**Background**

Packing halls receive washed folding crates in flat stacks, and someone opens each crate by hand. We need a folding container assembly machine that stands in a conveyor line, takes in stacks of folded crates and gives out single opened ones. A small conveyor builder makes it to order, about 30 a year, each for one customer.

**Goals**

- Open at least 600 crates an hour, averaged over changes of stack.
- Accept stacks of up to 17 crates and carry a stack of 40 kg.
- Hold at least three more stacks waiting, so that one person can tend several lines.
- Let the operator see the work. One person must be able to take off the aisle-side access guards without tools, at no more than 15 kg each.
- Loss of power or air must not drop a stack or a raised part.

**Constraints**

- Crate: 400 x 300 mm, 70 mm high folded and 170 mm open, 1.3 kg, polypropylene, often damp and dusty. Its rim is 30 mm deep and its base flange 10 mm, both at full outline. Long walls, hinged at mid-height, join the two. Two end flaps hang from the rim and must be swung down after the walls stand. A crate lifted by its rim falls open.
- Site conveyors run at 700 mm above the floor. The whole installation fits a 7 m gap in the line, is at most 1.2 m wide and stands under a 3 m ceiling, apart from the incoming cable and hose.
- The hall's hoist lifts 1 tonne.
- Supply: 200 V three-phase, 15 A; air at 5 bar.
- Nobody may reach moving stations through the sides or ends while the machine runs (ISO 13857, ISO 13855).
- The builder cuts, folds, welds and machines metal. Its press brake folds lengths up to 1.3 m, and it has no moulds or press tools.

## Design

**What the crate and the rate demand**

600 crates an hour leave 6 s each. One crate handled alone, with the stack set down again behind it, takes 8.4 s, so separating, opening and discharge must overlap. The lifted load is 40 kg. The awkward load is small: the base, walls and flaps of the second crate weigh 0.92 kg, and they drop if the stack is lifted by that crate's rim.

**Taking crates from below**

Picking from the top needs a vertical axis of 16 x 70 = 1,120 mm. At 0.4 m/s the topmost crate costs 5.6 s down to the pass line and back. Taking the lowest crate needs only a short lift: the rest of the stack rises 47 mm and the crate slides out beneath it.

Three bays follow along the line: outlet, opening at x 800 and separating at x 1,450, in mm from the outlet face. The frame is 1,800 x 980 x 2,200 mm. The control cabinet hangs over the outlet. On the aisle side, its 186 mm depth would bring the width to about 1,245 mm and block a door; at the rear the operator could not see it.

**Keeping the second crate folded**

Two 4 mm stainless blades enter 10 mm under the second crate's rim and carry the stack. Blades alone would pull that crate open, so each has a sprung aluminium pad below it, faced with urethane, that presses on the base flange.

- Grip: the spring gives 4.02 N/mm x (9 + 5) mm = 56 N a side. With damp plastic at a friction of 0.3, two pads hold 2 x 56 x 0.3 = 34 N. Base, walls and flaps together weigh 9 N, or 18 N in a 1 g stop.
- Finger cylinder: 32 mm bore, 402 N, well above the pad's force.
- Blade: 196 N at 40 mm, on the 182 mm of width left between the holes, gives 16 MPa; 304 yields at about 205 MPa.

**The stack lift**

The lift needs several working heights: set down, grip and raised. A plain air cylinder stops only at its ends, so I use a 0.4 kW gearmotor with a spring-applied brake, a cross shaft and two 08B chains. Proximity switches mark the heights.

- Drive: about 30 kg of carriage plus 40 kg of stack need 70 x 9.81 = 687 N. The motor gives 48 N m / 0.0366 m = 1,300 N.
- Ball bushes: the stack hangs 290 mm inside each guide shaft. If the tie between the two sides carried nothing, each bush would take 196 x 290 / 240 = 237 N. The chain's offset adds 344 x 88 / 240 = 126 N at right angles. The rating is 980 N.

A welded frame does not place shafts accurately. The shaft holders therefore float 1.5 mm under their washers and are tightened with the carriage run to each end. The opening head uses the same holders.

**One shuttle for two moves**

The stations are 650 mm apart, and so are the shuttle's two pairs of dogs. One stroke brings a folded crate in and pushes the opened one out. The stroke is 730 mm, which leaves 80 mm of run-up. A rodless 25 mm cylinder (245 N) does this in a 950 mm body; a rod cylinder would be more than 1,460 mm long when extended. The acetal dogs duck under the crates on the return.

The shuttle must run between the conveying surfaces, so each end of the machine has two 40 mm belts instead of rollers. Their inner edges are 85 mm from the centre line, and the shuttle plate reaches 67 mm.

**Raising the walls without tearing the rim**

Two jaws close 1.5 mm above the base flange. Hooks take the rim and rise 100 mm, which straightens the walls. With rigid hooks, a crate slightly too short would take all that the main cylinder's pull leaves after the head's weight: 825 - 186 = 639 N. Each hook therefore rides on two springs with 24 mm of give, and the head stops 12 mm past the nominal height. A hook's springs then pull with 27 to 52 N, of which its own weight takes 8 N.

The 50 mm cylinder lifts about 19 kg of head and both hooks' pull: 186 + 2 x (52 - 8) = 274 N. A rod lock holds the head when air fails.

Two arms with 95 degrees of swing then push the end flaps down. They are weakest at the end of the swing, where the cylinder's 206 N pull has a 33 mm lever: 206 x 33 / 110 = 62 N at the roller, against a 110 g flap. Two probes at the outlet feel whether the walls stand.

**Feeding and guarding the inlet**

The infeed is 2,400 mm long and holds four spaced stacks. It runs at 0.19 m/s and the inlet belts at 0.25 m/s, which opens a gap for the stack stop.

A door would have to open for every stack, so a light curtain guards the inlet tunnel and is muted only while sensors report a stack. It stands 315 mm from the stop blade. At a hand speed of 2 m/s, everything must stop within 0.157 s.

The first waiting stack stands in the muted beams. In the plain tunnel it would leave 57 mm free on each side, enough for an arm to reach in unseen. Two folded stainless strips therefore narrow the tunnel to 320 mm just behind the curtain, held by the curtain's own screws. Even a stack that leans on one strip leaves only 20 mm between its rims and the other. ISO 13857 asks for 120 mm behind such a slot, and the stop blade is 176 mm away. Between flange and rim, however, the folded walls stand back 13 mm, which leaves pockets 20 + 13 = 33 mm wide and 30 mm high. These ask for at least 200 mm, 24 mm more than there is. The strips' ramps lead the stack in.

**Making 30 a year**

- Frame: sawn S235 tube, welded and powder coated. Ties that carry stations have 8 mm walls, so threads can be cut in them; 3.2 mm walls get rivet nuts.
- Plates and skins: laser cut, and folded where needed. The doors are 1,485 mm high, beyond the brake, so their upright edges are welded strips. The conveyors' side rails (1,650 and 2,400 mm) and the floor tray (1,440 mm) are beyond it too, so these channels must be bought in or welded up.
- Crate contact: stainless 304 for blades, jaws, hooks and guides; HDPE for the slide strips.
- Aligned seats: each base pad, hook block and hook slider has its two pin or bush seats bored in one set-up.
- Bought: motors, cylinders, bearings, rollers, chains, valves and controls.

**Cables and hoses**

Motor cables run down the rear and along a floor tray. The valve manifold and sensor box sit inside the outlet bay, and the air service unit is outside the rear cover, where it can be locked off. Hoses to the lift and the head hang in free loops.

**Assembly and service**

Weld and coat the frame, then fit the lift drive, shuttle, belt units, stack stop and the separating station's plates. Slide in the lift carriage from the aisle side, then fit its shafts and chains. The opening station's plates, its head and shafts, the bridge plate and the main cylinder follow, then air panel, cabinet and skins. The conveyors are separate sections, which keeps the hoist load down.

The three doors lift off pegs and hangers, and each has a coded safety switch. A wide door weighs about 5.5 kg in sheet, 1.4 kg in edge strips and 2.6 kg in panes, so about 10 kg with fittings.

**Check against the brief**

- 600 crates an hour: to be tested. The motions add up to about 4.4 s, and I plan 4.7 s because the head's descent only partly overlaps the shuttle stroke. Seventeen crates then take 80 of the 102 s allowed, leaving 22 s to change stacks.
- 17 crates, 40 kg: the stack's top, at 700 + 17 x 70 = 1,890 mm, passes under the inlet's 2,050 mm; drive, bushes and blades pass by calculation. The lift is still to be proof-loaded, with the finger cylinders' guide rods, which carry 196 N about 102 mm ahead of their bodies.
- Three waiting stacks: met, four.
- View and access guards: met at the three doors, which have windows and weigh about 10 kg at most. The panels below them are fixed guards, held by screws.
- Loss of power or air: met by calculation for the cylinders with trapped air, not yet shown for lift and head, and all still to be tested. The brake must hold 687 N x 0.0366 m = 25 N m at the cross shaft, and the rod lock 274 N; their makers' ratings must be checked before release. The stack stop and the flap arms have no lock and would sink when the air is vented, and the pad springs would push the fingers back until the blades lay only 5 mm under the rim. The valves of these five cylinders therefore stand on pilot-operated double check spacers, which trap the air of both ports. It pushes a finger with 402 N against its pad's 56 N, and the stop with 402 N against the 22 N that blade and slide weigh. It holds a flap arm with 245 N x 45 mm = 11 N m against at most 0.5 kg x 9.81 x 110 mm = 0.5 N m. How long the air stays in is part of the test. Before service it must be let out by hand, at the spacers. If a stack is still raised then, the fingers go back as described, and the second crate may sag open and must be folded by hand before restart.
- Pass height: met, 700 mm.
- Space: met; 6.03 m long, 1.06 m wide, 2.64 m to the top of the signal tower.
- Hoist: to be weighed. The machine without conveyors is estimated at 800 kg and may come out a tenth heavier; the spreader frame that its lifting eyes need comes on top.
- Supply: about 8 A estimated of 15 A, to be measured. The air forces are worked at the full 5 bar, so the pressure left at the cylinders is to be measured too.
- Guarding: missed at the outlet, and at the inlet by 24 mm behind the strips and at three openings. At the outlet the hood covers from 790 mm up, but below it the end is open down to about 350 mm. The shuttle comes within 345 mm of that face and the probes within 190 mm, and an arm reaches about 850 mm. Before release this end needs a fixed lower guard that also closes the gaps between hood and conveyor and, as the hood's mouth is only 410 + 190 = 600 mm from the probes, a longer hood with a smaller mouth, sized to ISO 13857. A longer hood keeps the operator farther from the touch panel. Still to be worked out are closer guide rods, as the present ones leave a crate 132 mm of play on each side and so ask for a wide mouth, and the way of the belt motor and the cables through the lower guard. At the inlet the strips keep an arm out beside a waiting stack, but the pockets between its flanges and rims ask for at least 200 mm to the stop blade, which is 176 mm away. Before release the strips' narrow part must move at least 24 mm toward the curtain. Fixed plates must also close three openings wider than 40 mm, for which ISO 13857 asks 850 mm: under the stop's bracket, about 210 mm from the shuttle; ahead of the first infeed roller, 77 mm from the stop blade; and over the curtain's beams, 565 mm from the lifted stack. While a stack comes in, a hand beside its front stays unseen for the 118 mm from the beams to the strips, or 0.6 s; this risk remains, and the manual must name it. The stopping time is still to be measured, for the doors as well: they have no locks, and the head runs about 20 mm behind them. If it can still move once a door is off, they need locks. The model still lacks the lower guard, the longer hood, the inlet's plates and this move of the strips' narrow part.

Two trade-offs remain. The urethane facings wear and need replacing. The edges of large sheets are brushed by hand, so each needs inspection before coating.

design.py (build123d, millimetres) builds the pieces and their assembly, and ends with product, the parts list, where each made piece names the folder of its shop programs. Its other words: bodies: what moves as one, the first standing still; joins: how the copies of a body hold; joints: a tree, each at 0 in the pose drawn; stops: copies that meet at the end of a range; loops: pins that close a linkage; couples: gears, screws, belts and cables; springs: their two ends; cables: drawn only; order: each copy with the way it comes from, and how far; show: about six seconds of the product at work; stands: false if it is held, hung or bolted down; mounted: what a wall, door or bench holds; carries: the load of its use; yearly: how many are made in a year; spec: the ratings, loads, sizes and flows of such a product; drives: what moves each axis; tools: tool points with their payload. Part 1 of 6:

FILE: design.py
"""Folding container assembly machine: takes folded crates from under a stack and opens them.

Sizes are given along the line: x from the outlet toward the inlet, y from the aisle toward the rear.
The whole line then stands turned by STANCE, with its outlet toward -y.
"""
import math
from contextlib import contextmanager
from functools import cache

from build123d import *


STANCE = Rot(0, 0, 90)

# ---- Frame
LENGTH, WIDTH, HEIGHT = 1800, 980, 2200
TUBE, POST, DEEP_BEAM, WALL, TUBE_R = 50, 80, 150, 3.2, 5  # tubes 50 x 50, 80 x 50 and 150 x 50
HEAVY = (8, 10)  # wall and corner of the tubes that carry the stations and the cabinet
SIDE, INNER = WIDTH / 2, WIDTH / 2 - POST  # outer and inner faces of the posts
POST_Y, TIE_Y = SIDE - POST / 2, INNER + TUBE / 2
END_X, MULLION_X = (TUBE / 2, LENGTH - TUBE / 2), (485, 1130)
POST_X = (END_X[0], *MULLION_X, END_X[1])
BAYS = [((a + b) / 2, b - a - TUBE) for a, b in zip(POST_X, POST_X[1:])]  # middle and clear width, from the outlet
NARROW, WIDE = BAYS[0][1], BAYS[1][1]
FRAME_Z, PLATE, CAP_T = 100, 12, 20  # underside of the frame; thickness of foot and station plates, and of the caps that take the lifting eyes
DECK = 580  # top of the cross ties
UPPER_TIE_Z, BRIDGE_Z, KICK_TIE_Z = 1315, 1450, 328
CLEAT_BOLTS = (-50, 50)
FLOOR_TRAY, ROOF_TRAY = (200, 1640, 100, 230), (140, 1300, 60, 2040)  # along the rear: from, to, width, z
HOSE_RAILS = ((MULLION_X[0], 1135), (MULLION_X[1], 985))  # x and z
CLEAR = {4: 4.5, 5: 5.5, 6: 6.6, 8: 9, 10: 11, 12: 13.5}  # clearance holes, ISO 273 medium
PITCH = {4: 0.7, 5: 0.8, 6: 1, 8: 1.25, 10: 1.5, 12: 1.75, 16: 2}
WASHER_T = {8: 1.6, 10: 2}  # ISO 7089
RIVET_NUT = {4: (6, 10.5, 4.5), 6: (9, 14, 7)}  # by thread: hole, length, threaded length

# ---- Doors and skins
SKIN, DOOR_GAP, DOOR_FLANGE = 1.5, 3, 25
EDGE_BREAK = (0.2, 0.5)  # on all laser-cut metal: small pieces are tumbled, large blanks brushed; the edges are drawn square
DOOR_Z, PANEL_Z = (645, 2130), (153, 635)
WINDOW_Z, WINDOW_W, WINDOW_R = ((715, 1140), (1360, 2015)), {NARROW: 220, WIDE: 400}, 50
PANE, PANE_LAP, STUD_LAP = 4, 25, 10
HANDLE, HANDLE_CUT, HANDLE_Z = (56, 135), (38, 112), 1248
DOOR_INSET = 62  # handles, studs and screws from the posts
HANGER_Z, PANEL_SCREW_Z, PEG_Y, SWITCH_Z, SWITCH_PITCH = (980, 2070), 222, 14, 2108, 44
DOOR_SWITCH_Y = POST_Y + 2  # the door switches stand off the top beam's middle, toward their magnets
COVER_Z, COVER_SCREW_Z, COVER_LAP, COVER_SCREW_X = (125, 2175), (250, 1150, 2000), 24, 11
COVER_T, ROOF_SCREW_X, FLOOR_SCREW_Y = 2, (-750, 0, 750), 422  # rear covers, roof, floor and inlet skins
INLET_SKIN_Z, INLET_SKIN_H, INLET_SKIN_SCREWS, INLET_GAP = 1420, 1240, (-580, 0, 580), 410
TUNNEL_L, TUNNEL_Z, TUNNEL_FIX, TUNNEL_STAY_X = 400, (708, HEIGHT - DEEP_BEAM), 16, 2120  # inlet tunnel
TUNNEL_Y, TUNNEL_ROOF_X, TUNNEL_ROOF_FIX = INLET_GAP / 2 + 2 * COVER_T, (60, 360), (160, 26)  # its outer faces; screws of its roof
TUNNEL_EAVE = TUNNEL_L + 42  # the roof runs on over the light curtain
TUNNEL_STRIP_X, TUNNEL_STRIP_Y = (277, 297, 342, 376, 398), 160  # strips beside a waiting stack: their bends and end; their face from the middle
CURTAIN, CURTAIN_Z, CURTAIN_FIX, INLET_BUTTON_Y = (30, 1240), 1330, (-14, 560), 340  # light curtain and emergency stops at the inlet
INLET_COVER, INLET_COVER_Y, INLET_COVER_Z, INLET_COVER_FIX = (72, 442), (190, 445), 577, (465, 180)  # depth and height
END_SKIN_Y, END_SKIN_TOP, END_SKIN_SCREW = 395, 2110, (365, 2092)
KICK_Z, KICK_SCREW_Y, KICK_SCREW_OFF = (120, 330), 375, 12
INLETS = {"power": (200, 1923), "air": (110, 770)}  # x and z of the gland and the grommet in the rear cover

# ---- Hood
HOOD_L, HOOD_Z, HOOD_T, HOOD_LIP, ANGLE = 410, (790, 1174), 2, 35, (40, 3)
HOOD_H = HOOD_Z[1] - HOOD_Z[0]
HOOD_SCREW, HOOD_FIX_Y, HOOD_FIX_Z = 16, 464, 140
SLOT, SLOT_PITCH, SLOT_ROWS = (50, 12), (76, 28), 9

# ---- Cabinet and signal towers
CABINET_W, CABINET_H, CABINET_D, CABINET_Y, CABINET_Z = 600, 884, 163.5, -25, 1623
LID_D, LID_X, LID_PIVOT = 18, -186, 10
CABINET_FIX = [(y, z) for y in (-250, 180) for z in (-405, 362)]  # from the cabinet's middle
CABINET_PORTS = [(245, z) for z in (300, 228, 100)]  # cable ways in its back: power, motors, signals
SCREEN, SCREEN_CUT, SCREEN_Z = (286, 232), (268, 214), -43
BUTTON_Y, BUTTON_Z, BUTTON_HOLE = (75, 7, -61), (-263, -329), 22.3  # IEC 60947-5-1 holes
LATCH_AT, LATCH, LATCH_CUT = (225, -47), (136, 30), (116, 22)
VENT, VENT_CUT, VENT_X, VENT_PITCH, VENT_SLOTS = 146, 125, -82, 10.5, 13
VENT_Z = {-1: 327, 1: -320}  # by side; the low one at the rear lets the air in
MAIN_SWITCH_AT, MAIN_SWITCH_D, MAIN_SWITCH_L, MAIN_SWITCH_FIX = (-105, 40), 46, 60, 24  # in the rear wall
LIP, LIP_X, GASKET, PILLAR_L = (20, 2), -160, (12, 7), 20  # the angle round the cabinet's mouth presses 2.5 into the door's gasket
MOUTH = (CABINET_W - 2 * (SKIN + LIP[0]), CABINET_H - 2 * (SKIN + LIP[0]))
DIN_Z, DIN_L, DIN_Y, DIN_SCREW = (110, -60, -300), 420, -35, 200  # EN 60715 rails
INVERTER_Y, INVERTER_Z, INVERTER_FIX, RESISTOR_AT = (101, 27, -47, -121, -195), 290, 69, (-252, 240)
BACKPLATE_T, LEAF_T, BRACKET = 4, 6, (6, 8)  # brackets: thickness and bend radius
EARTH_AT, LID_EARTH_AT, BOX_EARTH_AT, FRAME_EARTH_Y, RAIL_EARTH = (120, -380), (-200, -380), (-100, 100), 300, 25  # protective earth
TOWER_OUT, TOWER_FIX_Z, TOWER_LEAD_Z, TOWERS = 75, (2160, 2125), 2092, ((-436, 435), (90, 285))  # y and height of each

# ---- Crate
CRATE_L, CRATE_W, FOLDED, CRATE_RISE = 400, 300, 70, 100
CRATE_WALL, WALL_Y, WALL_Z, KNEE, FLAP_AT = 53.2, 133, 21, 3.2, (187, 50)  # its hinges
STACK, QUEUE_X, OPEN_CRATE_AT = 17, (2105, 2790, 3350, 3940), (-545, -105)

PASS = 700  # top of rollers and belts
SEPARATOR_X, OPENER_X = 1450, 800
STEP = SEPARATOR_X - OPENER_X
BED = DECK + PLATE
OPENER_TIES, STATION_SCREW_Y, STATION_Y = (-75, 75), (215, 330), (190, 470)
SHAFT_D, SHAFT_L, HEAD_SHAFT_X, HOLDER_SCREW, LEAD_IN, COLLAR = 25, 776, 57, 29, 0.5, 16
# guided cylinders by bore: width, thickness, length less stroke, plate, gap, guide rod, its offset, screw, its offset
GUIDED = {32: (112, 48, 38, 12, 10, 16, 39, 6, 23.5), 25: (93, 42, 38, 10, 6, 14, 32, 5, 19), 20: (83, 36, 37, 10, 6, 12, 27, 5, 15.5)}
TOOL_T, TOOL_R = 4, 5  # fingers, jaws, hooks and stop blade
FINGER_Y, JAW_Y, PROBE_Y, PROBE_X, PROBE_Z = 225, 205, 168, 80, 772  # cylinder faces, drawn back
STOP_STROKE, FINGER_STROKE, JAW_STROKE = 50, 40, 30
JAW, JAW_LUG = (200, 63.5, 35), (CRATE_L / 2 + 2, 12, 48)  # width, height, reach; its lugs: face, width, reach
STOP_X, STOP_Z, STOP_FIX = 1846, 570, 12
STOP_GUARD, STOP_GUARD_Z, STOP_GUARD_FIX = (66, 140), (-140, 60), (160, -42)  # depth and half width; heights from the deck

# ---- Twin belts inside both ends
BELT_HEAD, BELT_SPAN, BELT_Y, BELT_W, BELT_T, PULLEY_D = -15, 580, 105, 40, 2, 80
BELT_Z = PASS - BELT_T - PULLEY_D / 2
BELT_TIES, WEB_Y, BELT_FIX_Y, FORMED = (165, 500), 143, 168, 3
UNIT_BOLT, DRIVE_D, HUB_KEYWAY, DRIVE_KEY = 45, 20, 12.8, (6, 6, 28, 3.5)  # UCFL204; ISO 773 key: width, height, length, seat depth
MOTOR_Y, MOTOR_PLATE_Z = 354, (75, 110)
# gearmotors: bore, half case, case width, motor diameter, motor length, half screw pitch
SMALL_MOTOR, LIFT_MOTOR = (20, 50, 100, 108, 150, 35), (25, 55, 120, 128, 215, 40)
SPACER_L, BEARING = 18, (15, 35, 11)  # 6202
CIRCLIP, CIRCLIP_GROOVE = (1.5, 3.4, 5.4), (37, 1.6, SPACER_L / 2 + BEARING[2] + 0.1)  # DIN 472 for a bore of 35: thickness, width, lugs; its groove: diameter, width, z
# side guides of the lowest crate along the inlet belts: from and to, height and middle, flared mouth (length, angle), pads
BELT_GUIDE_X, BELT_GUIDE_H, BELT_GUIDE_Z, FLARE, GUIDE_PAD_X, GUIDE_PAD_Z, GUIDE_PAD_T = (1190, 1760), 26, 703, (120, 15), (1305, 1720), 674, 6

# ---- Shuttle
SHUTTLE_STROKE, SHUTTLE_HOME, SHUTTLE_Z, SHUTTLE_T, TRACK_Y = 730, 1434, 646, 10, 30
TRACK_X = SHUTTLE_HOME - SHUTTLE_STROKE / 2
RAIL_L, RAIL_HOLES = 840, [60 * i - 390 for i in range(14)]
RODLESS_L, RODLESS_FIX, TABLE_FIX, BLOCK_FIX, BED_SCREW_Y = 950, (460, 17), (30, 14), (18, 16), 66
RODLESS_BOLT_HOLE = 6.6  # the cylinder's outlet end is bolted through wide holes, which take up 1.3 either way in its length
DOG_X, DOG_UP, DOG_NOSE, DOG_T, DOG_BLOCK, DOG_SPRING_X, DOG_DUCK = (341 - STEP, 341), 22, 45, 15, 100, -26, 26
DOG_Y, DOG_BLOCK_H = DOG_BLOCK / 2 + 8, 28
SEAT, RAIL_SEAT = 1, (-10, 12)  # depth of the milled, unpainted seats of the ball guides; the rail lies against the first edge of its seat
DOG_WIRE, DOG_SPRING_D, DOG_SPRING, DOG_SPRING_FREE = 0.8, 11, DOG_UP + 13, 40
JAW_SWITCH = 520  # stroke at the shuttle's middle switch: the opened crate has left the jaws' lugs at 494
STRIP_L, STRIP_T, STRIP_Y, STRIP_SCREWS, STRIP_FIX_Y = 570, 15, 138, (-240, 0, 240), 94
STRIP_LIP, STRIP_FLARE = (15, 9), (80, 8)  # the lip's face and height; length and width of its lead-ins

# ---- Stack lift
LIFT_RANGE, SHELF_Z, SHELF_T, CHEEK_Y, CHEEK_T, BLOCK_Z, BLOCK_PITCH = (-75, 125), 738, 10, 400, 10, (50, 290), (27, 25)
CHEEK, CHEEK_SEAT = (164, 330), 80
BLOCK_L, SHELF_Y, LIFT_TIE_X, LIFT_TIE_Z = 67, (205, 265), -215, (52, 112)
LIFT_TIE_T, LIFT_TIE_FIX, CLAMP_T, CRATE_STOP, CRATE_STOP_FIX = 8, (233, 66), 6, (90, 10, 12), (25, 82)  # the stop: width, thickness, lower edge
CHAIN_PITCH, CHAIN_ROLLER, TEETH, CHAIN_RUN = 12.7, 8.51, 18, 58  # ISO 606 08B-1
PCD = CHAIN_PITCH / math.sin(math.pi / TEETH)
CHAIN_X, CHAIN_Y, PAD_T, PILLOW_H, PILLOW_BOLT = 1575, 375, 20, 36.5, 52.5  # UCP205
CROSS_Z = DECK - TUBE - PAD_T - PILLOW_H
IDLER_Z = CROSS_Z + CHAIN_RUN * CHAIN_PITCH
LIFT_KEY, LIFT_MOTOR_Y, TORQUE_Y, CLAMP_FIX, JACK_GAP = (8, 7, 25, 4), 190, (285, 310), 20, 15
ATTACHMENT, ANCHOR_T = (13, 23, 1.6), 16  # 08B-1 straight attachment M2: holes from the pitch line, length, thickness
ANCHOR = (CHAIN_X - PCD / 2 - ATTACHMENT[0] - SEPARATOR_X, CROSS_Z + 30.5 * CHAIN_PITCH - SHELF_Z - SHELF_T)
GUIDE_Z, GUIDE_GAP, YOKE_T, YOKE_X, LEAD_IN_X = 775, 3, 4, (-135, -65), 160
TAKE_HOLD, STACK_RAISED, FLAG_Z = 3, 50, 190  # fingers and hooks enter TAKE_HOLD under a rim
SWITCH_POST, SWITCH_POST_T = (1351, 404), 10
SWITCH_HEIGHTS = [SHELF_Z + SHELF_T + FLAG_Z - BED + z for z in (-FOLDED, 0, STACK_RAISED, LIFT_RANGE[1] - 5)]  # set-down, grip, raised, overtravel
CHAIN_GUARD_Z, CHAIN_GUARD_H, CHAIN_GUARD_FIX, DRIVE_GUARD_Z, DRIVE_GUARD_FIX = 930, 670, 200, (270, 575), (-300, 0, 300)

# ---- Base pads on the fingers
# A crate's base hangs from its rim by hinged walls. The fingers carry the stack under the second crate's rim,
# and a sprung pad on each holds that crate's base by its flange, with 56 N, so that it rises folded.
GRIP_BAR, GRIP_NOSE, GRIP_FACING, GRIP_R = (200, 16, 15), 70, 3, 3  # length, depth and height; width of its nose; urethane; corners
GRIP_SQUEEZE, GRIP_GIVE = 5, 8  # a crate on the centre line pushes a pad back by the first; its whole travel
GRIP_REACH = FINGER_Y - FINGER_STROKE - CRATE_W / 2 + GRIP_SQUEEZE  # its free face, from the cylinder's
GRIP_BACK, GRIP_LOW = TOOL_T + GRIP_GIVE, PASS + FOLDED + TAKE_HOLD  # its back; its lower edge, clear of the lowest crate's rim
GRIP_DEPTH, GRIP_Z = GRIP_REACH - GRIP_FACING - GRIP_BACK, GRIP_LOW + GRIP_BAR[2] / 2 - SHELF_Z - SHELF_T
GRIP_PIN_X, GRIP_PIN, GRIP_PIN_SEAT = 90, (10, 40, 8, 13), 3  # ISO 7379: shoulder, its length, thread, its length
GRIP_BUSH_D, GRIP_BUSH_L, GRIP_FLANGE, GRIP_BUSH_FIX = 15, GRIP_PIN[1] - GRIP_PIN_SEAT - GRIP_BACK, (48, 8), 18
GRIP_WIRE, GRIP_SPRING_D, GRIP_SPRING, GRIP_SPRING_FREE, GRIP_COILS = 1.4, 11, 32, 41, 11
GRIP_POCKET = (GRIP_SPRING_D + 0.5, GRIP_SPRING - GRIP_BACK)
GRIP_NOTCH = (GRIP_NOSE + 10, GRIP_LOW + LIFT_RANGE[0] - 3)  # in the belt guides, where the pads set a crate down: width and floor

# ---- Opening head
HEAD_STROKE, HEAD_LOW, HEAD_RAISED, HEAD_T = 350, 885, 60, 15
HEAD_Z = HEAD_LOW + HEAD_RAISED
BUSH_PCD, BUSH_DROP, RAM_SCREW, BRIDGE_FIX = 51, 51, 23.25, 50  # ISO 15552, bore 50
ARM_X, ARM_Y, ARM_DROP, ARM_L, ARM_SWING, CRANK, CRANK_LEAN, HUB_PCD = 164, 33, 85, 110, 95, 60, 42, 48
CRANK_PIN = (CRANK * math.sin(math.radians(CRANK_LEAN)), CRANK * math.cos(math.radians(CRANK_LEAN)))
SWIVEL, FLAP_STROKE, FLAP_BODY = (-126.5, 18, -35), 90, 166  # rear pivot of a flap cylinder under the head
HANGER_Y, LUG_SCREWS, LEVER_T, FLAP_ROLLER_D = 71, (-21, -1), 8, 30
HOOK_GIVE, HOOK_PINS, HOOK_PIN_L, HOOK_SLIDER_Z, HOOK_SLIDER_Y, HOOK_BUSH = 24, [(-38, 15), (38, 15)], 80, (26, 56), (5, 25), (10, 12, 12)
HOOK_WIRE, HOOK_SPRING_D, HOOK_SPRING, HOOK_SPRING_FREE, HOOK_COILS = 1.2, 17, 45, 70, 10
HOOK_PIN_THREAD, HOOK_PIN_SEAT = 8, 3  # each pin is located by its shoulder, in a bored seat of the block

# ---- Roller conveyors
ROLLER_D, ROLLER_L, AXLE_D = 57, 600, 12
ROLLER_Z = PASS - ROLLER_D / 2
RAIL_Y, RAIL_Z, RAIL = 310, 560, (35, 125, 3)
FLANGE_Y = 327  # line of the screws in the rails' flanges
UNDER_BELT = ROLLER_Z - ROLLER_D / 2 - BELT_T
RETURN_Z, UNDER_Y = UNDER_BELT - ROLLER_D / 2, -235
# Pressure rollers lift the driving belt 5 between the carrying rollers: at 130 N of tension it bears on each with 10 to 20 N
PRESSURE_D, PRESSURE_W, BELT_LIFT, ECCENTRIC = 40, 50, 5, 3
PRESSURE_Z = UNDER_BELT + BELT_LIFT - PRESSURE_D / 2
OUTFEED = {"x": (-1735, -85), "pitch": 75, "legs": (-1520, -300), "idlers": (-1660, -160), "drive": (-981, 342), "take-up": (-995, 466), "gaps": range(2, 21, 2)}
INFEED = {"x": (1895, 4295), "pitch": 100, "legs": (2100, 3955), "idlers": (), "drive": (1995, UNDER_BELT - PULLEY_D / 2), "take-up": (4185, RETURN_Z - 4), "gaps": (*range(2, 21, 2), 21)}
RAIL_TIE_Z, RAIL_TIE_END = 611, 240
NIP_GUARD_FIX, TAIL_GUARD_FIX = (1915, 1975), (4120, 4250)  # guards at both ends of the infeed's belt
BOX_X, BOX_Z, SNUB, TAKE_UP_SLOT, TAKE_UP_SPAN = (-1385, -650), 270, (-726, 470), (130, AXLE_D + 0.4), 100
PAN_TOP = 480
BOX_TIES = ((-675, 385), (-675, 335), (-873, 297), (-925, 297), (-1355, 510), (-1355, 335))
LEG_BOLT_Z, LEG_FIX, LEG_HEAD_BOLT_Z, LEG_BRACE_Z = (225, 310), 70, 500, 410
LOWER_LEG_L, UPPER_LEG_Z, LEG_TUBE, LEG_SLOT_Z = 340, (160, 540), (40, 30), (185, 440)  # the slot sets the height, 30 either way
GUSSET_X, FLOOR_ANCHORS = -9.5, [(-46, 18), (46, 18)]
ROD_X, ROD_POSTS, ROD_Y, ROD_Z = (-792, -110), (-700, -210), 290, 763
FENCE_X, FENCE_POSTS, FENCE_Y, FENCE_Z = (-1735, -950), (-1590, -1135), 260, 746
WHEEL_AT = (-878, -269)
INFEED_ROD_X, INFEED_POSTS, INFEED_ROD_Y, INFEED_ROD_Z, ROD_D, ROD_BEND = (2250, 4110), (2375, 3125, 3875), 166, 755, 16, 60

# ---- Air and sensors
AIR_Z, AIR_FIX, MANIFOLD_AT, MANIFOLD_FIX, FILTER_AT, FILTER_FIX = 970, 120, (350, 970), 122, (320, 1040), 25
HUB_AT, AIR_T, AIR_FOOT = (350, 1056), 6, 7  # sensor box; the plate, and the feet of what it carries
AIR_Y = INNER - AIR_T
VALVES = ("rear probe", "front probe", "stack stop", "front finger", "rear finger", "shuttle", "front clamp", "rear clamp",
          "rod lock", "rim lift", "front hook", "outlet flap arm", "rear hook", "inlet flap arm")
VALVE_PITCH = 16
CHECKED, CHECK_T = ("stack stop", "front finger", "rear finger", "outlet flap arm", "inlet flap arm"), 15  # valves on check spacers, which trap their cylinders' air; thickness
EYE_FIX, EYE_POST_H, EYE_REACH = 9, 110, 34
EYE_HIGH = (TUNNEL_EAVE + 80, 190)  # ahead of the tunnel's roof: the infeed stops a stack that is too tall within 55
EYE_MUTE, EYE_NOTCH = 2170, (30, 27)  # behind the light curtain; width and height of its notch in the tunnel's sides
EYE_OUT, EYE_IN, EYE_SHELF = -160, 2270, (-130, 260)
EYE_OPENER, EYE_STACK, EYE_SLOW = (-185, 262), (-185, 215), (150, 235)  # the first two see a crate only in the last 15 of its way

UP, DOWN, FRONT, REAR, LEFT, RIGHT = (0, 0, 1), (0, 0, -1), (0, -1, 0), (0, 1, 0), (-1, 0, 0), (1, 0, 0)
BOTH = (-1, 1)
S235, DC01, C45, INOX, ALU, POM = "mild steel S235", "steel DC01", "steel C45", "stainless steel 304", "aluminium 6061-T6", "acetal (POM)"
URETHANE = "rubber PU"
ORANGE, BLUE, BEIGE, GREY, ZINC, BRIGHT, ANODISED = "#f47a1c paint", "#3a68c4 paint", "#c4c0b0 paint", "#c6c8c6 paint", "zinc steel", "stainless steel", "anodised aluminium"
CUT = Mode.SUBTRACT
PIECES = {}


# ================================================================ sketches and features
def rect(u0, u1, v0, v1, r=0):
    with BuildSketch() as s:
        with Locations(((u0 + u1) / 2, (v0 + v1) / 2)):
            RectangleRounded(abs(u1 - u0), abs(v1 - v0), r) if r else Rectangle(abs(u1 - u0), abs(v1 - v0))
    return s.sketch


def oblong(w, h, r=0, u=0, v=0):
    return rect(u - w / 2, u + w / 2, v - h / 2, v + h / 2, r)


def outline(points, r=0):
    with BuildSketch() as s:
        with BuildLine():
            Polyline(*points, close=True)
        make_face()
        if r:
            fillet(s.vertices(), r)
    return s.sketch


def discs(d, points=((0, 0),)):
    with BuildSketch() as s:
        with Locations(*points):
            Circle(d / 2)
    return s.sketch


def slots(length, width, points=((0, 0),), turn=0):
    with BuildSketch() as s:
        with Locations(*points):
            SlotOverall(length, width, rotation=turn)
    return s.sketch


def hexagon(flats):
    with BuildSketch() as s:
        RegularPolygon(flats / 2, 6, major_radius=False)
    return s.sketch


def folded(path, t, r):
    """Section of a bent sheet, from its middle line: radius r inside and r + t outside."""
    path = [Vector(*p) for p in path]
    ways = [(b - a).normalized() for a, b in zip(path, path[1:])]
    left = [Vector(-w.Y, w.X) * (t / 2) for w in ways]
    shift = [left[0], *((a + b) / (1 + a.normalized().dot(b.normalized())) for a, b in zip(left, left[1:])), left[-1]]
    with BuildSketch() as s:
        with BuildLine():
            Polyline(*(p + n for p, n in zip(path, shift)), *[p - n for p, n in zip(path, shift)][::-1], close=True)
        make_face()
        for p, n, a, b in zip(path[1:], shift[1:], ways, ways[1:]):
            inward = n * math.copysign(1, a.cross(b).Z)
            for corner, radius in ((p + inward, r), (p - inward, r + t)):
                fillet(s.vertices().sort_by_distance(corner)[0], radius)
    return s.sketch


def wrapped(wheels):
    """The area inside a belt led anticlockwise round (u, v, radius); a negative radius lies outside the loop."""
    runs = []
    for (u0, v0, r0), (u1, v1, r1) in zip(wheels, wheels[1:] + wheels[:1]):
        a = math.atan2(v1 - v0, u1 - u0) - math.asin((r1 - r0) / math.hypot(u1 - u0, v1 - v0))
        runs.append(((u0 + r0 * math.sin(a), v0 - r0 * math.cos(a)), (u1 + r1 * math.sin(a), v1 - r1 * math.cos(a)), (math.cos(a), math.sin(a))))
    with BuildSketch() as s:
        with BuildLine():
            for (start, end, way), following in zip(runs, runs[1:] + runs[:1]):
                Line(start, end)
                TangentArc(end, following[0], tangent=way)
        make_face()
    return s.sketch


def pad(axis, a, b, sketch, mode=Mode.ADD):
    """Extrudes a sketch from a to b. It is drawn in (y, z) for "x", (x, z) for "y" and (x, y) for "z"."""
    plane, way = {"x": (Plane.YZ, RIGHT), "y": (Plane.XZ, REAR), "z": (Plane.XY, UP)}[axis]
    extrude(sketch.moved(Pos(Vector(way) * min(a, b)) * plane.location), amount=abs(b - a), dir=way, mode=mode)


def holes(axis, a, b, d, points=((0, 0),)):
    pad(axis, a, b, discs(d, points), CUT)


def turned(outside, inside=()):
    """Revolves (diameter, z) rows about z; both run upward."""
    inside = inside or [(0, outside[0][1]), (0, outside[-1][1])]
    revolve(outline([(d / 2, z) for d, z in [*outside, *inside[::-1]]]).moved(Plane.XZ.location).faces(), Axis.Z)


def tube(axis, length, w, h, wall=WALL, r=TUBE_R, mid=0):
    pad(axis, mid - length / 2, mid + length / 2, oblong(w, h, r))
    pad(axis, mid - length / 2, mid + length / 2, oblong(w - 2 * wall, h - 2 * wall, r - wall), CUT)


def angle_section(leg, t):
    return outline([(0, 0), (leg, 0), (leg, t), (t, t), (t, leg), (0, leg)])


def corners(du, dv, u=0, v=0):
    return [(u + a * du, v + b * dv) for a in BOTH for b in BOTH]


def at_x(x, points):
    return [(x, y, z) for y, z in points]


def at_y(y, points):
    return [(x, y, z) for x, z in points]


def at_z(z, points):
    return [(x, y, z) for x, y in points]


def facing(p, way, x_dir=None):
    return Plane(origin=p, z_dir=way, x_dir=x_dir or (REAR if way[0] else RIGHT)).location


def circle_of(count, d, start=0):
    return [(d / 2 * math.cos(a), d / 2 * math.sin(a)) for a in (math.radians(start + 360 * i / count) for i in range(count))]


def keyseats(d, key, places):
    pad("z", d / 2 - key[3], d, slots(key[2], key[0], [(0, y) for y in places], 90), CUT)


def pan(w, h, depth):
    """A tray of sheet with its floor on x = 0 and four walls to x = depth."""
    way, flat = math.copysign(1, depth), 2 * SKIN
    floor, y, z = way * SKIN / 2, (w - SKIN) / 2, (h - SKIN) / 2
    pad("z", flat - h / 2, h / 2 - flat, folded([(depth, -y), (floor, -y), (floor, y), (depth, y)], SKIN, SKIN))
    pad("y", flat - w / 2, w / 2 - flat, folded([(depth, -z), (floor, -z), (floor, z), (depth, z)], SKIN, SKIN))
    for s in BOTH:  # past the reliefs the walls meet corner to corner
        pad("x", way * 3 * SKIN, depth, oblong(SKIN, h - flat - 0.4, u=s * y))
        pad("x", way * 3 * SKIN, depth, oblong(w - flat - 0.4, SKIN, v=s * z))


def thread(d, start, end, male=False, pitch=None):
    return {"male": male, "d": d, "pitch": pitch or PITCH[d], "from": list(start), "to": list(end)}


def listed(entry):
    """Enters make_<piece>() in the parts list under the piece's name."""
    def enter(make):
        folder = make.__name__.removeprefix("make_")
        PIECES[folder.replace("_", " ").capitalize()] = entry if "bought" in entry else {"folder": folder, **entry}
        return cache(make)
    return enter


def made(material, finish):
    return listed({"material": material, "finish": finish})


def bought(name, material=None, finish=None, grams=None, **more):
    return listed({k: v for k, v in {"bought": name, "material": material, "finish": finish, "grams": grams, **more}.items() if v})


def guided_screws(bore, stroke, y=0, side=1):
    """The four mounting holes of a guided cylinder whose face lies at y and looks toward side."""
    _, _, length, plate, gap, _, _, _, offset = GUIDED[bore]
    return corners(offset, (length + stroke) / 2 - 12, 0, y - side * (plate + gap + (length + stroke) / 2))


def tool_screws(bore):
    return [(s * GUIDED[bore][8], GUIDED[bore][1] / 2) for s in BOTH]


def eye_screws(x=0, y=0):
    return [(x + s * EYE_FIX, y) for s in BOTH]


def roller_places(line):
    return [line["x"][0] + line["pitch"] * (i + 0.5) for i in range((line["x"][1] - line["x"][0]) // line["pitch"])]


def pressure_places(line):
    return [line["x"][0] + line["pitch"] * gap for gap in line["gaps"]]


def driven_places(line):
    """The rollers beside a pressure roller; those at the ends run free."""
    return sorted({x + s * line["pitch"] / 2 for x in pressure_places(line) for s in BOTH})


def rail_ties(line):
    return (line["x"][0] + RAIL_TIE_END, line["x"][0] + 11 * line["pitch"], line["x"][1] - RAIL_TIE_END)


def rail_earth(line):
    return line["x"][1] - RAIL_EARTH if line is OUTFEED else line["x"][0] + RAIL_EARTH


def door_sides(bay, v):
    return [(s * (bay / 2 - DOOR_INSET), v) for s in BOTH]


def pane_studs(bay, row):
    return corners(WINDOW_W[bay] / 2 + STUD_LAP, (WINDOW_Z[row][1] - WINDOW_Z[row][0]) / 2 + STUD_LAP)


def door_studs(bay):
    """Self-clinching studs of the lower pane, the upper pane and the switch magnet."""
    return [*[[(x, z + sum(WINDOW_Z[row]) / 2) for x, z in pane_studs(bay, row)] for row in (0, 1)], [(s * SWITCH_PITCH / 2, SWITCH_Z) for s in BOTH]]


# ================================================================ frame
POST_Z = (FRAME_Z + HEIGHT) / 2
HOOD_MID = sum(HOOD_Z) / 2
POST_L, MULLION_L, TIE_L, BEAM_L = HEIGHT - FRAME_Z - PLATE - CAP_T, HEIGHT - FRAME_Z - 2 * TUBE, 2 * INNER, LENGTH - 2 * TUBE


def on_face(way, depth, points, d=6):
    """Rivet nuts in the face of a tube that looks toward way: thread, place, way."""
    k = [abs(c) for c in way].index(1)
    return [(d, p, way) for p in (at_x, at_y, at_z)[k](way[k] * depth / 2, points)]


def on_post(way, offsets, heights):
    return on_face(way, TUBE if way[0] else POST, [(u, z - POST_Z) for u in offsets for z in heights])


HOOD_NUTS = {s: on_post(LEFT, [s * (HOOD_FIX_Y - POST_Y)], [HOOD_MID + e * HOOD_FIX_Z for e in BOTH]) for s in BOTH}
CLEAT_NUTS = {s: on_post(LEFT, [s * (TIE_Y - POST_Y)], [BRIDGE_Z + DEEP_BEAM / 2 + z for z in CLEAT_BOLTS]) for s in BOTH}
MOTOR_NUTS = {s: on_post((0, -s, 0), [0], [BELT_Z + z for z in MOTOR_PLATE_Z]) for s in BOTH}
AIR_NUTS = on_post(FRONT, [0], [AIR_Z + s * AIR_FIX for s in BOTH])
INLET_NUTS = {s: on_post(RIGHT, [0], [INLET_SKIN_Z + z for z in INLET_SKIN_SCREWS])
              + on_post(RIGHT, [s * (INLET_COVER_FIX[0] - POST_Y)], [INLET_COVER_Z + e * INLET_COVER_FIX[1] for e in BOTH]) for s in BOTH}
TOP_NUTS = on_face(UP, TUBE, [(x, 0) for x in ROOF_SCREW_X]) + on_face(DOWN, TUBE, [(SEPARATOR_X + x - LENGTH / 2, 0) for x in YOKE_X])
END_BEAM_Z = HEIGHT - DEEP_BEAM / 2
RIVET_NUTS = {  # no thread is cut in a 3.2 wall
    "Front outlet post": HOOD_NUTS[-1] + MOTOR_NUTS[-1] + on_post(LEFT, [TOWERS[0][0] + POST_Y], TOWER_FIX_Z),
    "Rear outlet post": HOOD_NUTS[1] + AIR_NUTS + on_post(REAR, [COVER_SCREW_X], COVER_SCREW_Z),
    "Front inlet post": INLET_NUTS[-1],
    "Rear inlet post": INLET_NUTS[1] + MOTOR_NUTS[1] + on_post(REAR, [-COVER_SCREW_X], COVER_SCREW_Z),
    "Front mullion": CLEAT_NUTS[-1],
    "Rear mullion": CLEAT_NUTS[1] + AIR_NUTS + on_post(REAR, [-COVER_SCREW_X, COVER_SCREW_X], COVER_SCREW_Z),
    "Front top beam": TOP_NUTS + on_face(DOWN, TUBE, [(x + s * SWITCH_PITCH / 2 - LENGTH / 2, POST_Y - DOOR_SWITCH_Y) for x, _ in BAYS for s in BOTH], 4),
    "Rear top beam": TOP_NUTS,
    "Bottom beam": on_face(DOWN, TUBE, [(x, POST_Y - FLOOR_SCREW_Y) for x in ROOF_SCREW_X]),
    "Outlet beam": on_face(LEFT, TUBE, [(s * END_SKIN_SCREW[0], END_SKIN_SCREW[1] - END_BEAM_Z) for s in BOTH]),
    "Inlet beam": on_face(RIGHT, TUBE, [(TOWERS[1][0], z - END_BEAM_Z) for z in TOWER_FIX_Z])
    + on_face(RIGHT, TUBE, [(s * TUNNEL_ROOF_FIX[0], TUNNEL_Z[1] + TUNNEL_ROOF_FIX[1] - END_BEAM_Z) for s in BOTH]),
    "Kick tie": on_face(LEFT, TUBE, [(s * KICK_SCREW_Y, KICK_SCREW_OFF) for s in BOTH]),
}


def frame_tube(name, axis, length, w, h, *more_holes, mid=0):
    with BuildPart() as p:
        tube(axis, length, w, h, mid=mid)
        for d, place, way in RIVET_NUTS[name]:
            with Locations(facing(place, way)):
                CounterSinkHole(RIVET_NUT[d][0] / 2, RIVET_NUT[d][0] / 2 + 1, WALL + 1, 90)
        if more_holes:
            holes(*more_holes)
    return p.part


def corner_post(name, *more_holes):
    return frame_tube(name, "z", POST_L, TUBE, POST, *more_holes, mid=(PLATE - CAP_T) / 2)


@made(S235, ORANGE)
def make_front_outlet_post():
    return corner_post("Front outlet post", "x", -TUBE, TUBE, 14, [(TOWERS[0][0] + POST_Y, TOWER_LEAD_Z - POST_Z)])


@made(S235, ORANGE)
def make_rear_outlet_post():
    return corner_post("Rear outlet post")


@made(S235, ORANGE)
def make_front_inlet_post():
    return corner_post("Front inlet post")


@made(S235, ORANGE)
def make_rear_inlet_post():
    return corner_post("Rear inlet post")


@made(S235, ORANGE)
def make_front_mullion():
    return frame_tube("Front mullion", "z", MULLION_L, TUBE, POST)


@made(S235, ORANGE)
def make_rear_mullion():
    return frame_tube("Rear mullion", "z", MULLION_L, TUBE, POST)


def post_plate(t, tap):
    with BuildPart() as p:
        pad("z", 0, t, oblong(TUBE, POST, TUBE_R))
        holes("z", 0, t, tap)
    return p.part


@made(S235, ORANGE)
def make_post_cap():
    return post_plate(CAP_T, 12)


@made(S235, ORANGE)
def make_foot_plate():
    return post_plate(PLATE, 16)


@made(S235, ORANGE)
def make_front_top_beam():
    return frame_tube("Front top beam", "x", BEAM_L, POST, TUBE)


@made(S235, ORANGE)
def make_rear_top_beam():
    return frame_tube("Rear top beam", "x", BEAM_L, POST, TUBE)


@made(S235, ORANGE)
def make_bottom_beam():  # either way round it has a hole for the middle foot's stud
    return frame_tube("Bottom beam", "x", BEAM_L, POST, TUBE, "z", -TUBE, 0, 18, [(s * (MULLION_X[1] - LENGTH / 2), 0) for s in BOTH])


@made(S235, ORANGE)
def make_outlet_beam():
    return frame_tube("Outlet beam", "y", TIE_L, TUBE, DEEP_BEAM)


@made(S235, ORANGE)
def make_inlet_beam():
    return frame_tube("Inlet beam", "y", TIE_L, TUBE, DEEP_BEAM)


@made(S235, ORANGE)
def make_bridge_beam():
    with BuildPart() as p:
        tube("y", TIE_L - 2, TUBE, DEEP_BEAM, *HEAVY)
        holes("z", -DEEP_BEAM, 0, 8, [(0, s * BRIDGE_FIX) for s in BOTH])
    return p.part


@made(S235, ORANGE)
def make_beam_cleat():
    with BuildPart() as p:
        pad("x", -10, 0, rect(-25, 70, -90, 90, 3))
        holes("x", -10, 0, CLEAR[6], [(0, z) for z in CLEAT_BOLTS])
    return p.part


@made(S235, ORANGE)
def make_kick_tie():
    return frame_tube("Kick tie", "y", TIE_L, TUBE, TUBE)


@made(S235, ORANGE)
def make_cabinet_tie():
    with BuildPart() as p:
        tube("y", TIE_L, TUBE, TUBE, *HEAVY)
        holes("x", -TUBE, 0, 8, [(CABINET_Y + y, 0) for y, _ in CABINET_FIX[::2]])
        holes("x", 0, TUBE, 5, [(FRAME_EARTH_Y, 0)])
    return p.part


def deck_holes(d, *offsets):
    holes("z", 0, TUBE, d, [(0, s * y) for y in offsets for s in BOTH])


PROBE_MID = PROBE_Y + 49.5
PROBE_FIX_Y = (PROBE_MID - 20, PROBE_MID + 20)


@made(S235, ORANGE)
def make_outlet_tie():
    with BuildPart() as p:
        tube("y", TIE_L, TUBE, TUBE, *HEAVY)
        deck_holes(6, BELT_FIX_Y, *PROBE_FIX_Y)
    return p.part


@made(S235, ORANGE)
def make_opener_tie():
    with BuildPart() as p:
        tube("y", TIE_L, TUBE, TUBE, *HEAVY)
        deck_holes(6, BED_SCREW_Y, STRIP_FIX_Y)
        deck_holes(8, *STATION_SCREW_Y)
    return p.part


@made(S235, ORANGE)
def make_separator_tie():
    with BuildPart() as p:
        tube("y", TIE_L, TUBE, TUBE, *HEAVY)
        deck_holes(6, BED_SCREW_Y, BELT_FIX_Y)
        deck_holes(8, *STATION_SCREW_Y)
        holes("z", -TUBE, 0, 8, [(0, y) for y in TORQUE_Y])
        holes("x", 0, TUBE, 6, [(y, 0) for y in DRIVE_GUARD_FIX])
    return p.part


@made(S235, ORANGE)
def make_short_side_tie():
    with BuildPart() as p:
        tube("x", NARROW, TUBE, TUBE)
    return p.part


@made(S235, ORANGE)
def make_long_side_tie():
    with BuildPart() as p:
        tube("x", WIDE, TUBE, TUBE)
    return p.part


def holder_screws(*shafts):
    return [(x + s * HOLDER_SCREW, y) for x, y in shafts for s in BOTH]


def shaft_ways(*xs):
    holes("z", -TUBE, TUBE, SHAFT_D + 3, [(x, 0) for x in xs])
    holes("z", 0, TUBE, 6, holder_screws(*[(x, 0) for x in xs]))


@made(S235, ORANGE)
def make_opener_top_tie():
    with BuildPart() as p:
        tube("x", WIDE, TUBE, TUBE, *HEAVY)
        shaft_ways(*[OPENER_X + s * HEAD_SHAFT_X - BAYS[1][0] for s in BOTH])
    return p.part


@made(S235, ORANGE)
def make_separator_top_tie():
    with BuildPart() as p:
        tube("x", WIDE, TUBE, TUBE, *HEAVY)
        shaft_ways(SEPARATOR_X - BAYS[2][0])
        holes("z", -TUBE, 0, 6, [(SEPARATOR_X + x - BAYS[2][0], 0) for x in YOKE_X])
        holes("y", -TUBE, TUBE, 8, [(CHAIN_X + s * CLAMP_FIX - BAYS[2][0], 0) for s in BOTH])
    return p.part


@made(S235, ORANGE)
def make_bearing_pad():
    with BuildPart() as p:
        pad("z", 0, PAD_T, oblong(160, 40, 3))
        holes("z", 0, PAD_T, 10, [(s * PILLOW_BOLT, 0) for s in BOTH])
    return p.part


def sill(bay):
    with BuildPart() as p:
        pad("x", -bay / 2, bay / 2, rect(-10, 10, -PLATE, 0))
        holes("z", -PLATE, 0, 5, door_sides(bay, 0))
    return p.part


@made(S235, ORANGE)
def make_narrow_sill():
    return sill(NARROW)


@made(S235, ORANGE)
def make_wide_sill():
    return sill(WIDE)


@made(S235, ORANGE)
def make_panel_lug():
    with BuildPart() as p:
        pad("y", -5, 5, rect(0, DOOR_INSET + 15, -15, 15))
        holes("y", -5, 5, 5, [(DOOR_INSET, 0)])
    return p.part


@made(S235, ORANGE)
def make_door_hanger():
    with BuildPart() as p:
        pad("y", -3, 3, rect(0, DOOR_INSET + 18, -30, 4))
        pad("y", -3, 3, slots(35, 14.5, [(DOOR_INSET, 10)], 90), CUT)
    return p.part


@made(S235, ORANGE)
def make_hose_rail():  # the hose loops of a carriage are tied to it
    with BuildPart() as p:
        tube("y", TIE_L, 30, 30, 2, 3)
    return p.part


def cable_tray(x0, x1, width):
    with BuildPart() as p:
        pad("x", 0, x1 - x0, rect(-width, 0, 0, 30))
        pad("x", 0, x1 - x0, rect(2 - width, -2, 2, 30), CUT)
    return p.part


@made(S235, ORANGE)
def make_floor_tray():
    return cable_tray(*FLOOR_TRAY[:3])


@made(S235, ORANGE)
def make_roof_tray():
    return cable_tray(*ROOF_TRAY[:3])


# ================================================================ doors and skins
def front_sheet(bay, height):
    t = SKIN / 2
    pad("x", DOOR_GAP - bay / 2, bay / 2 - DOOR_GAP, folded([(DOOR_FLANGE, t), (t, t), (t, height - t), (DOOR_FLANGE, height - t)], SKIN, SKIN))


def door(bay):
    with BuildPart() as p:
        front_sheet(bay, DOOR_Z[1] - DOOR_Z[0])
        for low, high in WINDOW_Z:
            pad("y", 0, SKIN, rect(-WINDOW_W[bay] / 2, WINDOW_W[bay] / 2, low - DOOR_Z[0], high - DOOR_Z[0], WINDOW_R), CUT)
        for x, z in door_sides(bay, HANDLE_Z - DOOR_Z[0]):
            pad("y", 0, SKIN, oblong(*HANDLE_CUT, 2, x, z), CUT)
        holes("y", 0, SKIN, CLEAR[5], door_sides(bay, HANGER_Z[0] - DOOR_Z[0]))
        holes("y", 0, SKIN, 5, door_sides(bay, HANGER_Z[1] - DOOR_Z[0]))
        holes("y", 0, SKIN, 4, [(x, z - DOOR_Z[0]) for studs in door_studs(bay) for x, z in studs])
        holes("z", 0, SKIN, 11, door_sides(bay, PEG_Y))
    return p.part


@made(DC01, BLUE)
def make_narrow_door():
    return door(NARROW)


@made(DC01, BLUE)
def make_wide_door():
    return door(WIDE)


@made(S235, BLUE)
def make_door_edge():  # the doors are longer than the brake, so their upright flanges are welded strips
    with BuildPart() as p:
        pad("z", 4, DOOR_Z[1] - DOOR_Z[0] - 4, rect(-1.5, 1.5, 0, 20))
    return p.part


def pane(bay, row):
    with BuildPart() as p:
        pad("z", 0, PANE, oblong(WINDOW_W[bay] + 2 * PANE_LAP, WINDOW_Z[row][1] - WINDOW_Z[row][0] + 2 * PANE_LAP, 10))
        holes("z", 0, PANE, CLEAR[6], pane_studs(bay, row))
    return p.part


@made("PC", "clear")
def make_narrow_lower_pane():
    return pane(NARROW, 0)


@made("PC", "clear")
def make_narrow_upper_pane():
    return pane(NARROW, 1)


@made("PC", "clear")
def make_wide_lower_pane():
    return pane(WIDE, 0)


@made("PC", "clear")
def make_wide_upper_pane():
    return pane(WIDE, 1)


def lower_panel(bay):
    height = PANEL_Z[1] - PANEL_Z[0]
    with BuildPart() as p:
        front_sheet(bay, height)
        holes("y", 0, SKIN, CLEAR[5], door_sides(bay, PANEL_SCREW_Z - PANEL_Z[0]))
        holes("z", height - SKIN, height, CLEAR[6], door_sides(bay, PEG_Y))
    return p.part


@made(DC01, BLUE)
def make_narrow_panel():
    return lower_panel(NARROW)


@made(DC01, BLUE)
def make_wide_panel():
    return lower_panel(WIDE)


DOOR_PEG = ([(15, 0), (16, 0.5), (16, 10), (10, 10), (10, 13.4), (8.8, 14)], [(5.5, 0), (5.5, 14)])
DOOR_STUD = ([(19, 0), (20, 0.5), (20, 3), (18, 4), (12, 4), (12, 33.5), (11, 34)], ())


@made(ALU, ANODISED)
def make_door_peg():
    with BuildPart() as p:
        turned(*DOOR_PEG)
    return p.part


@made(S235, ZINC)
def make_door_stud():
    with BuildPart() as p:
        turned(*DOOR_STUD)
        holes("z", 21, 34, 5)
    return p.part


FILTER_SCREWS = [(FILTER_AT[0] + s * FILTER_FIX, FILTER_AT[1]) for s in BOTH]


def cover_screws(bay):
    return [(s * (bay / 2 + TUBE / 2 - COVER_SCREW_X), z - COVER_Z[0]) for s in BOTH for z in COVER_SCREW_Z]


def rear_cover(bay, *more_holes):
    with BuildPart() as p:
        pad("y", 0, COVER_T, rect(-bay / 2 - COVER_LAP, bay / 2 + COVER_LAP, 0, COVER_Z[1] - COVER_Z[0], 3))
        holes("y", 0, COVER_T, CLEAR[6], cover_screws(bay))
        for d, (x, z) in more_holes:
            holes("y", 0, COVER_T, d, [(x - BAYS[0][0], z - COVER_Z[0])])
    return p.part


@made(DC01, BLUE)
def make_narrow_cover():
    return rear_cover(NARROW, (20.2, INLETS["power"]), (25, INLETS["air"]), *[(CLEAR[5], p) for p in FILTER_SCREWS])


@made(DC01, BLUE)
def make_wide_cover():
    return rear_cover(WIDE)

@made(DC01, BLUE)
def make_roof():
    with BuildPart() as p:
        pad("z", 0, COVER_T, oblong(LENGTH - TUBE, WIDTH - POST / 2))
        for x, y in corners(LENGTH / 2, SIDE):
            pad("z", 0, COVER_T, oblong(2 * TUBE + 10, 2 * POST + 10, 5, x, y), CUT)
        holes("z", 0, COVER_T, CLEAR[6], [(x, s * POST_Y) for x in ROOF_SCREW_X for s in BOTH])
    return p.part


FLOOR_SCREWS = [(x, s * FLOOR_SCREW_Y) for x in ROOF_SCREW_X for s in BOTH]


@made(DC01, BLUE)
def make_floor_sheet():
    with BuildPart() as p:
        pad("z", -COVER_T, 0, oblong(BEAM_L - 20, 2 * TIE_Y, 5))
        for s in BOTH:
            pad("z", -COVER_T, 0, oblong(TUBE + 20, POST + 20, 5, MULLION_X[1] - LENGTH / 2, s * POST_Y), CUT)
        holes("z", -COVER_T, 0, CLEAR[6], FLOOR_SCREWS)
    return p.part


@made(DC01, BLUE)
def make_inlet_skin():  # one on each side of the stacks' way in
    edge = (INLET_GAP + COVER_T) / 2
    with BuildPart() as p:
        pad("z", -INLET_SKIN_H / 2, INLET_SKIN_H / 2, folded([(COVER_T / 2, SIDE - 10), (COVER_T / 2, edge), (DOOR_FLANGE, edge)], COVER_T, COVER_T))
        holes("x", 0, COVER_T, CLEAR[6], [(POST_Y, z) for z in INLET_SKIN_SCREWS])
        holes("x", 0, COVER_T, BUTTON_HOLE, [(INLET_BUTTON_Y, 0)])
        holes("y", 0, TUNNEL_Y, CLEAR[6], [(TUNNEL_FIX, z) for z in INLET_SKIN_SCREWS])
    return p.part


INLET_COVER_SCREWS = [(INLET_COVER_FIX[0], s * INLET_COVER_FIX[1]) for s in BOTH]
TUNNEL_SCREWS = [(TUNNEL_FIX, INLET_SKIN_Z + z) for z in INLET_SKIN_SCREWS]
TUNNEL_TOP_SCREWS = [(x, TUNNEL_Z[1] - TUNNEL_FIX) for x in TUNNEL_ROOF_X]
TUNNEL_ROOF_SCREWS = [(s * TUNNEL_ROOF_FIX[0], TUNNEL_ROOF_FIX[1]) for s in BOTH]
CURTAIN_SCREWS = [(TUNNEL_L + CURTAIN_FIX[0], CURTAIN_Z + s * CURTAIN_FIX[1]) for s in BOTH]


@made(DC01, BLUE)
def make_inlet_cover():  # under each inlet skin, over the head shaft and its motor
    (inner, outer), face, half, flat = INLET_COVER_Y, INLET_COVER[0] - SKIN / 2, INLET_COVER[1] / 2, 3 * SKIN
    with BuildPart() as p:
        pad("z", flat - half, half - flat, folded([(SKIN / 2, SIDE - 10), (SKIN / 2, outer), (face, outer), (face, inner)], SKIN, SKIN))
        pad("y", inner, outer - flat, folded([(0, SKIN / 2 - half), (face, SKIN / 2 - half), (face, half - SKIN / 2), (0, half - SKIN / 2)], SKIN, SKIN))
        holes("x", 0, SKIN, CLEAR[6], INLET_COVER_SCREWS)
    return p.part


@made(DC01, BLUE)
def make_tunnel_side():  # it keeps the light curtain 315 from the stack stop and 420 from the shuttle
    with BuildPart() as p:
        pad("y", -COVER_T / 2, COVER_T / 2, rect(2 * COVER_T + 1, TUNNEL_L, TUNNEL_Z[0], TUNNEL_Z[1] - 3, 3))
        pad("y", -COVER_T, COVER_T, rect(-10, INLET_COVER[0] + 2, 0, INLET_SKIN_Z - INLET_SKIN_H / 2, 3), CUT)
        pad("y", -COVER_T, COVER_T, oblong(EYE_NOTCH[0], 2 * EYE_NOTCH[1], 3, EYE_MUTE - LENGTH, TUNNEL_Z[0]), CUT)
        holes("y", -COVER_T, COVER_T, CLEAR[6], TUNNEL_SCREWS + TUNNEL_TOP_SCREWS + CURTAIN_SCREWS)
    return p.part


@made(INOX, BRIGHT)
def make_tunnel_strip():  # it stands on the tunnel's side, on y = 0, and leaves no room for an arm beside a waiting stack
    back, face, ramp, foot, end = TUNNEL_STRIP_X
    half, t, deep = CURTAIN[1] / 2, COVER_T / 2, TUNNEL_Y - COVER_T - TUNNEL_STRIP_Y
    with BuildPart() as p:
        pad("z", -half, half, folded([(end, -t), (foot, -t), (ramp, 12 - deep), (face, t - deep), (back, t - deep), (back, -0.5)], COVER_T, COVER_T))
        for s in BOTH:  # the sensor behind the light curtain looks through; notched at both ends, it fits both sides
            pad("y", -deep - 1, 1, oblong(EYE_NOTCH[0], 2 * EYE_NOTCH[1], 3, EYE_MUTE - LENGTH, s * half), CUT)
        holes("y", -COVER_T, 0, CLEAR[6], [(TUNNEL_L + CURTAIN_FIX[0], s * CURTAIN_FIX[1]) for s in BOTH])
    return p.part


@made(DC01, BLUE)
def make_tunnel_roof():
    t, y, flat = COVER_T / 2, TUNNEL_Y + COVER_T / 2, TUNNEL_Y - 2 * COVER_T
    with BuildPart() as p:
        pad("x", 3 * COVER_T, TUNNEL_L, folded([(-y, -28), (-y, t), (y, t), (y, -28)], COVER_T, COVER_T))
        pad("y", -flat, flat, folded([(t, 40), (t, t), (TUNNEL_EAVE, t)], COVER_T, COVER_T))
        pad("z", 0, COVER_T, rect(TUNNEL_L, EYE_HIGH[0] + 20, 2 * EYE_HIGH[1] - flat, flat, 5))  # ear for the overheight sensor, beside the stacks' way
        holes("x", 0, COVER_T, CLEAR[6], TUNNEL_ROOF_SCREWS)
        holes("y", -SIDE, SIDE, CLEAR[6], [(x, -TUNNEL_FIX) for x in TUNNEL_ROOF_X])
        holes("z", 0, COVER_T, CLEAR[4], eye_screws(*EYE_HIGH))
    return p.part


@made(DC01, BLUE)
def make_end_skin():  # about the cabinet's middle
    with BuildPart() as p:
        pad("x", -SKIN, 0, rect(-END_SKIN_Y - CABINET_Y, END_SKIN_Y - CABINET_Y, HOOD_Z[1] + 1 - CABINET_Z, END_SKIN_TOP - CABINET_Z, 3))
        holes("x", -SKIN, 0, CLEAR[6], [(s * END_SKIN_SCREW[0] - CABINET_Y, END_SKIN_SCREW[1] - CABINET_Z) for s in BOTH])
        holes("x", -SKIN, 0, CLEAR[8], CABINET_FIX)
        holes("x", -SKIN, 0, 60, CABINET_PORTS)
    return p.part


KICK_SCREWS = [(s * KICK_SCREW_Y, z - KICK_Z[0]) for s in BOTH for z in (FRAME_Z + TUBE / 2 + KICK_SCREW_OFF, KICK_TIE_Z - KICK_SCREW_OFF)]


@made(DC01, BLUE)
def make_kick_panel():
    with BuildPart() as p:
        pad("x", -SKIN, 0, rect(DOOR_GAP - INNER, INNER - DOOR_GAP, 0, KICK_Z[1] - KICK_Z[0], 3))
        holes("x", -SKIN, 0, CLEAR[6], KICK_SCREWS)
    return p.part


# ================================================================ hood
HOOD_SCREWS = corners(HOOD_L / 2 - HOOD_SCREW, HOOD_H / 2 - HOOD_SCREW)


@made(DC01, BLUE)
def make_hood_top():
    x, y = (HOOD_L - HOOD_T) / 2, SIDE - SKIN
    with BuildPart() as p:
        pad("y", -y, y, folded([(-x, -HOOD_LIP), (-x, -HOOD_T / 2), (x, -HOOD_T / 2), (x, -HOOD_LIP)], HOOD_T, HOOD_T))
        for u, v in corners(HOOD_L / 2, y):  # the lips end at the corner angles
            pad("z", -HOOD_LIP, 0, oblong(5 * HOOD_T, 2 * ANGLE[0] + 0.6, 0, u, v), CUT)
    return p.part


@made(DC01, BLUE)
def make_hood_side():
    rows = [(4 - k % 2, (k - SLOT_ROWS // 2) * SLOT_PITCH[1]) for k in range(SLOT_ROWS)]
    with BuildPart() as p:
        pad("y", -SKIN / 2, SKIN / 2, oblong(HOOD_L, HOOD_H, 3))
        pad("y", -SKIN, SKIN, slots(*SLOT, [((i - (count - 1) / 2) * SLOT_PITCH[0], z) for count, z in rows for i in range(count)]), CUT)
        holes("y", -SKIN, SKIN, CLEAR[6], HOOD_SCREWS)
    return p.part


def hood_corner(fixed):
    half = HOOD_H / 2 - HOOD_T
    with BuildPart() as p:
        pad("z", -half, half, angle_section(*ANGLE))
        holes("y", 0, ANGLE[1], CLEAR[6], [(HOOD_SCREW, s * (HOOD_H / 2 - HOOD_SCREW)) for s in BOTH])
        if fixed:
            holes("x", 0, ANGLE[1], CLEAR[6], [(SIDE - SKIN - HOOD_FIX_Y, s * HOOD_FIX_Z) for s in BOTH])
    return p.part


@made(S235, BLUE)
def make_hood_mouth_angle():
    return hood_corner(False)


@made(S235, BLUE)
def make_hood_root_angle():
    return hood_corner(True)


# ================================================================ cabinet
LID_AXIS = (LID_X + LID_PIVOT, LID_PIVOT - CABINET_W / 2)
MAIN_SWITCH_SCREWS = corners(MAIN_SWITCH_FIX, MAIN_SWITCH_FIX, *MAIN_SWITCH_AT)
INVERTER_SCREWS = [(y, z + s * INVERTER_FIX) for y, z in [*[(y, INVERTER_Z) for y in INVERTER_Y], RESISTOR_AT] for s in BOTH]


@made(DC01, BEIGE)
def make_cabinet():  # its corners and the door's are welded shut before coating; the beads are left out
    with BuildPart() as p:
        pan(CABINET_W, CABINET_H, -CABINET_D)
        for s, z in VENT_Z.items():
            pad("y", 0, s * CABINET_W, oblong(VENT_CUT, VENT_CUT, 1, VENT_X, z), CUT)
        holes("y", 0, CABINET_W, MAIN_SWITCH_D + 1, [MAIN_SWITCH_AT])
        holes("y", 0, CABINET_W, CLEAR[4], MAIN_SWITCH_SCREWS)
        holes("x", -SKIN, 0, CLEAR[8], CABINET_FIX)
        holes("x", -SKIN, 0, 60, CABINET_PORTS)
        holes("z", -CABINET_H, 0, 5, [BOX_EARTH_AT])
    return p.part
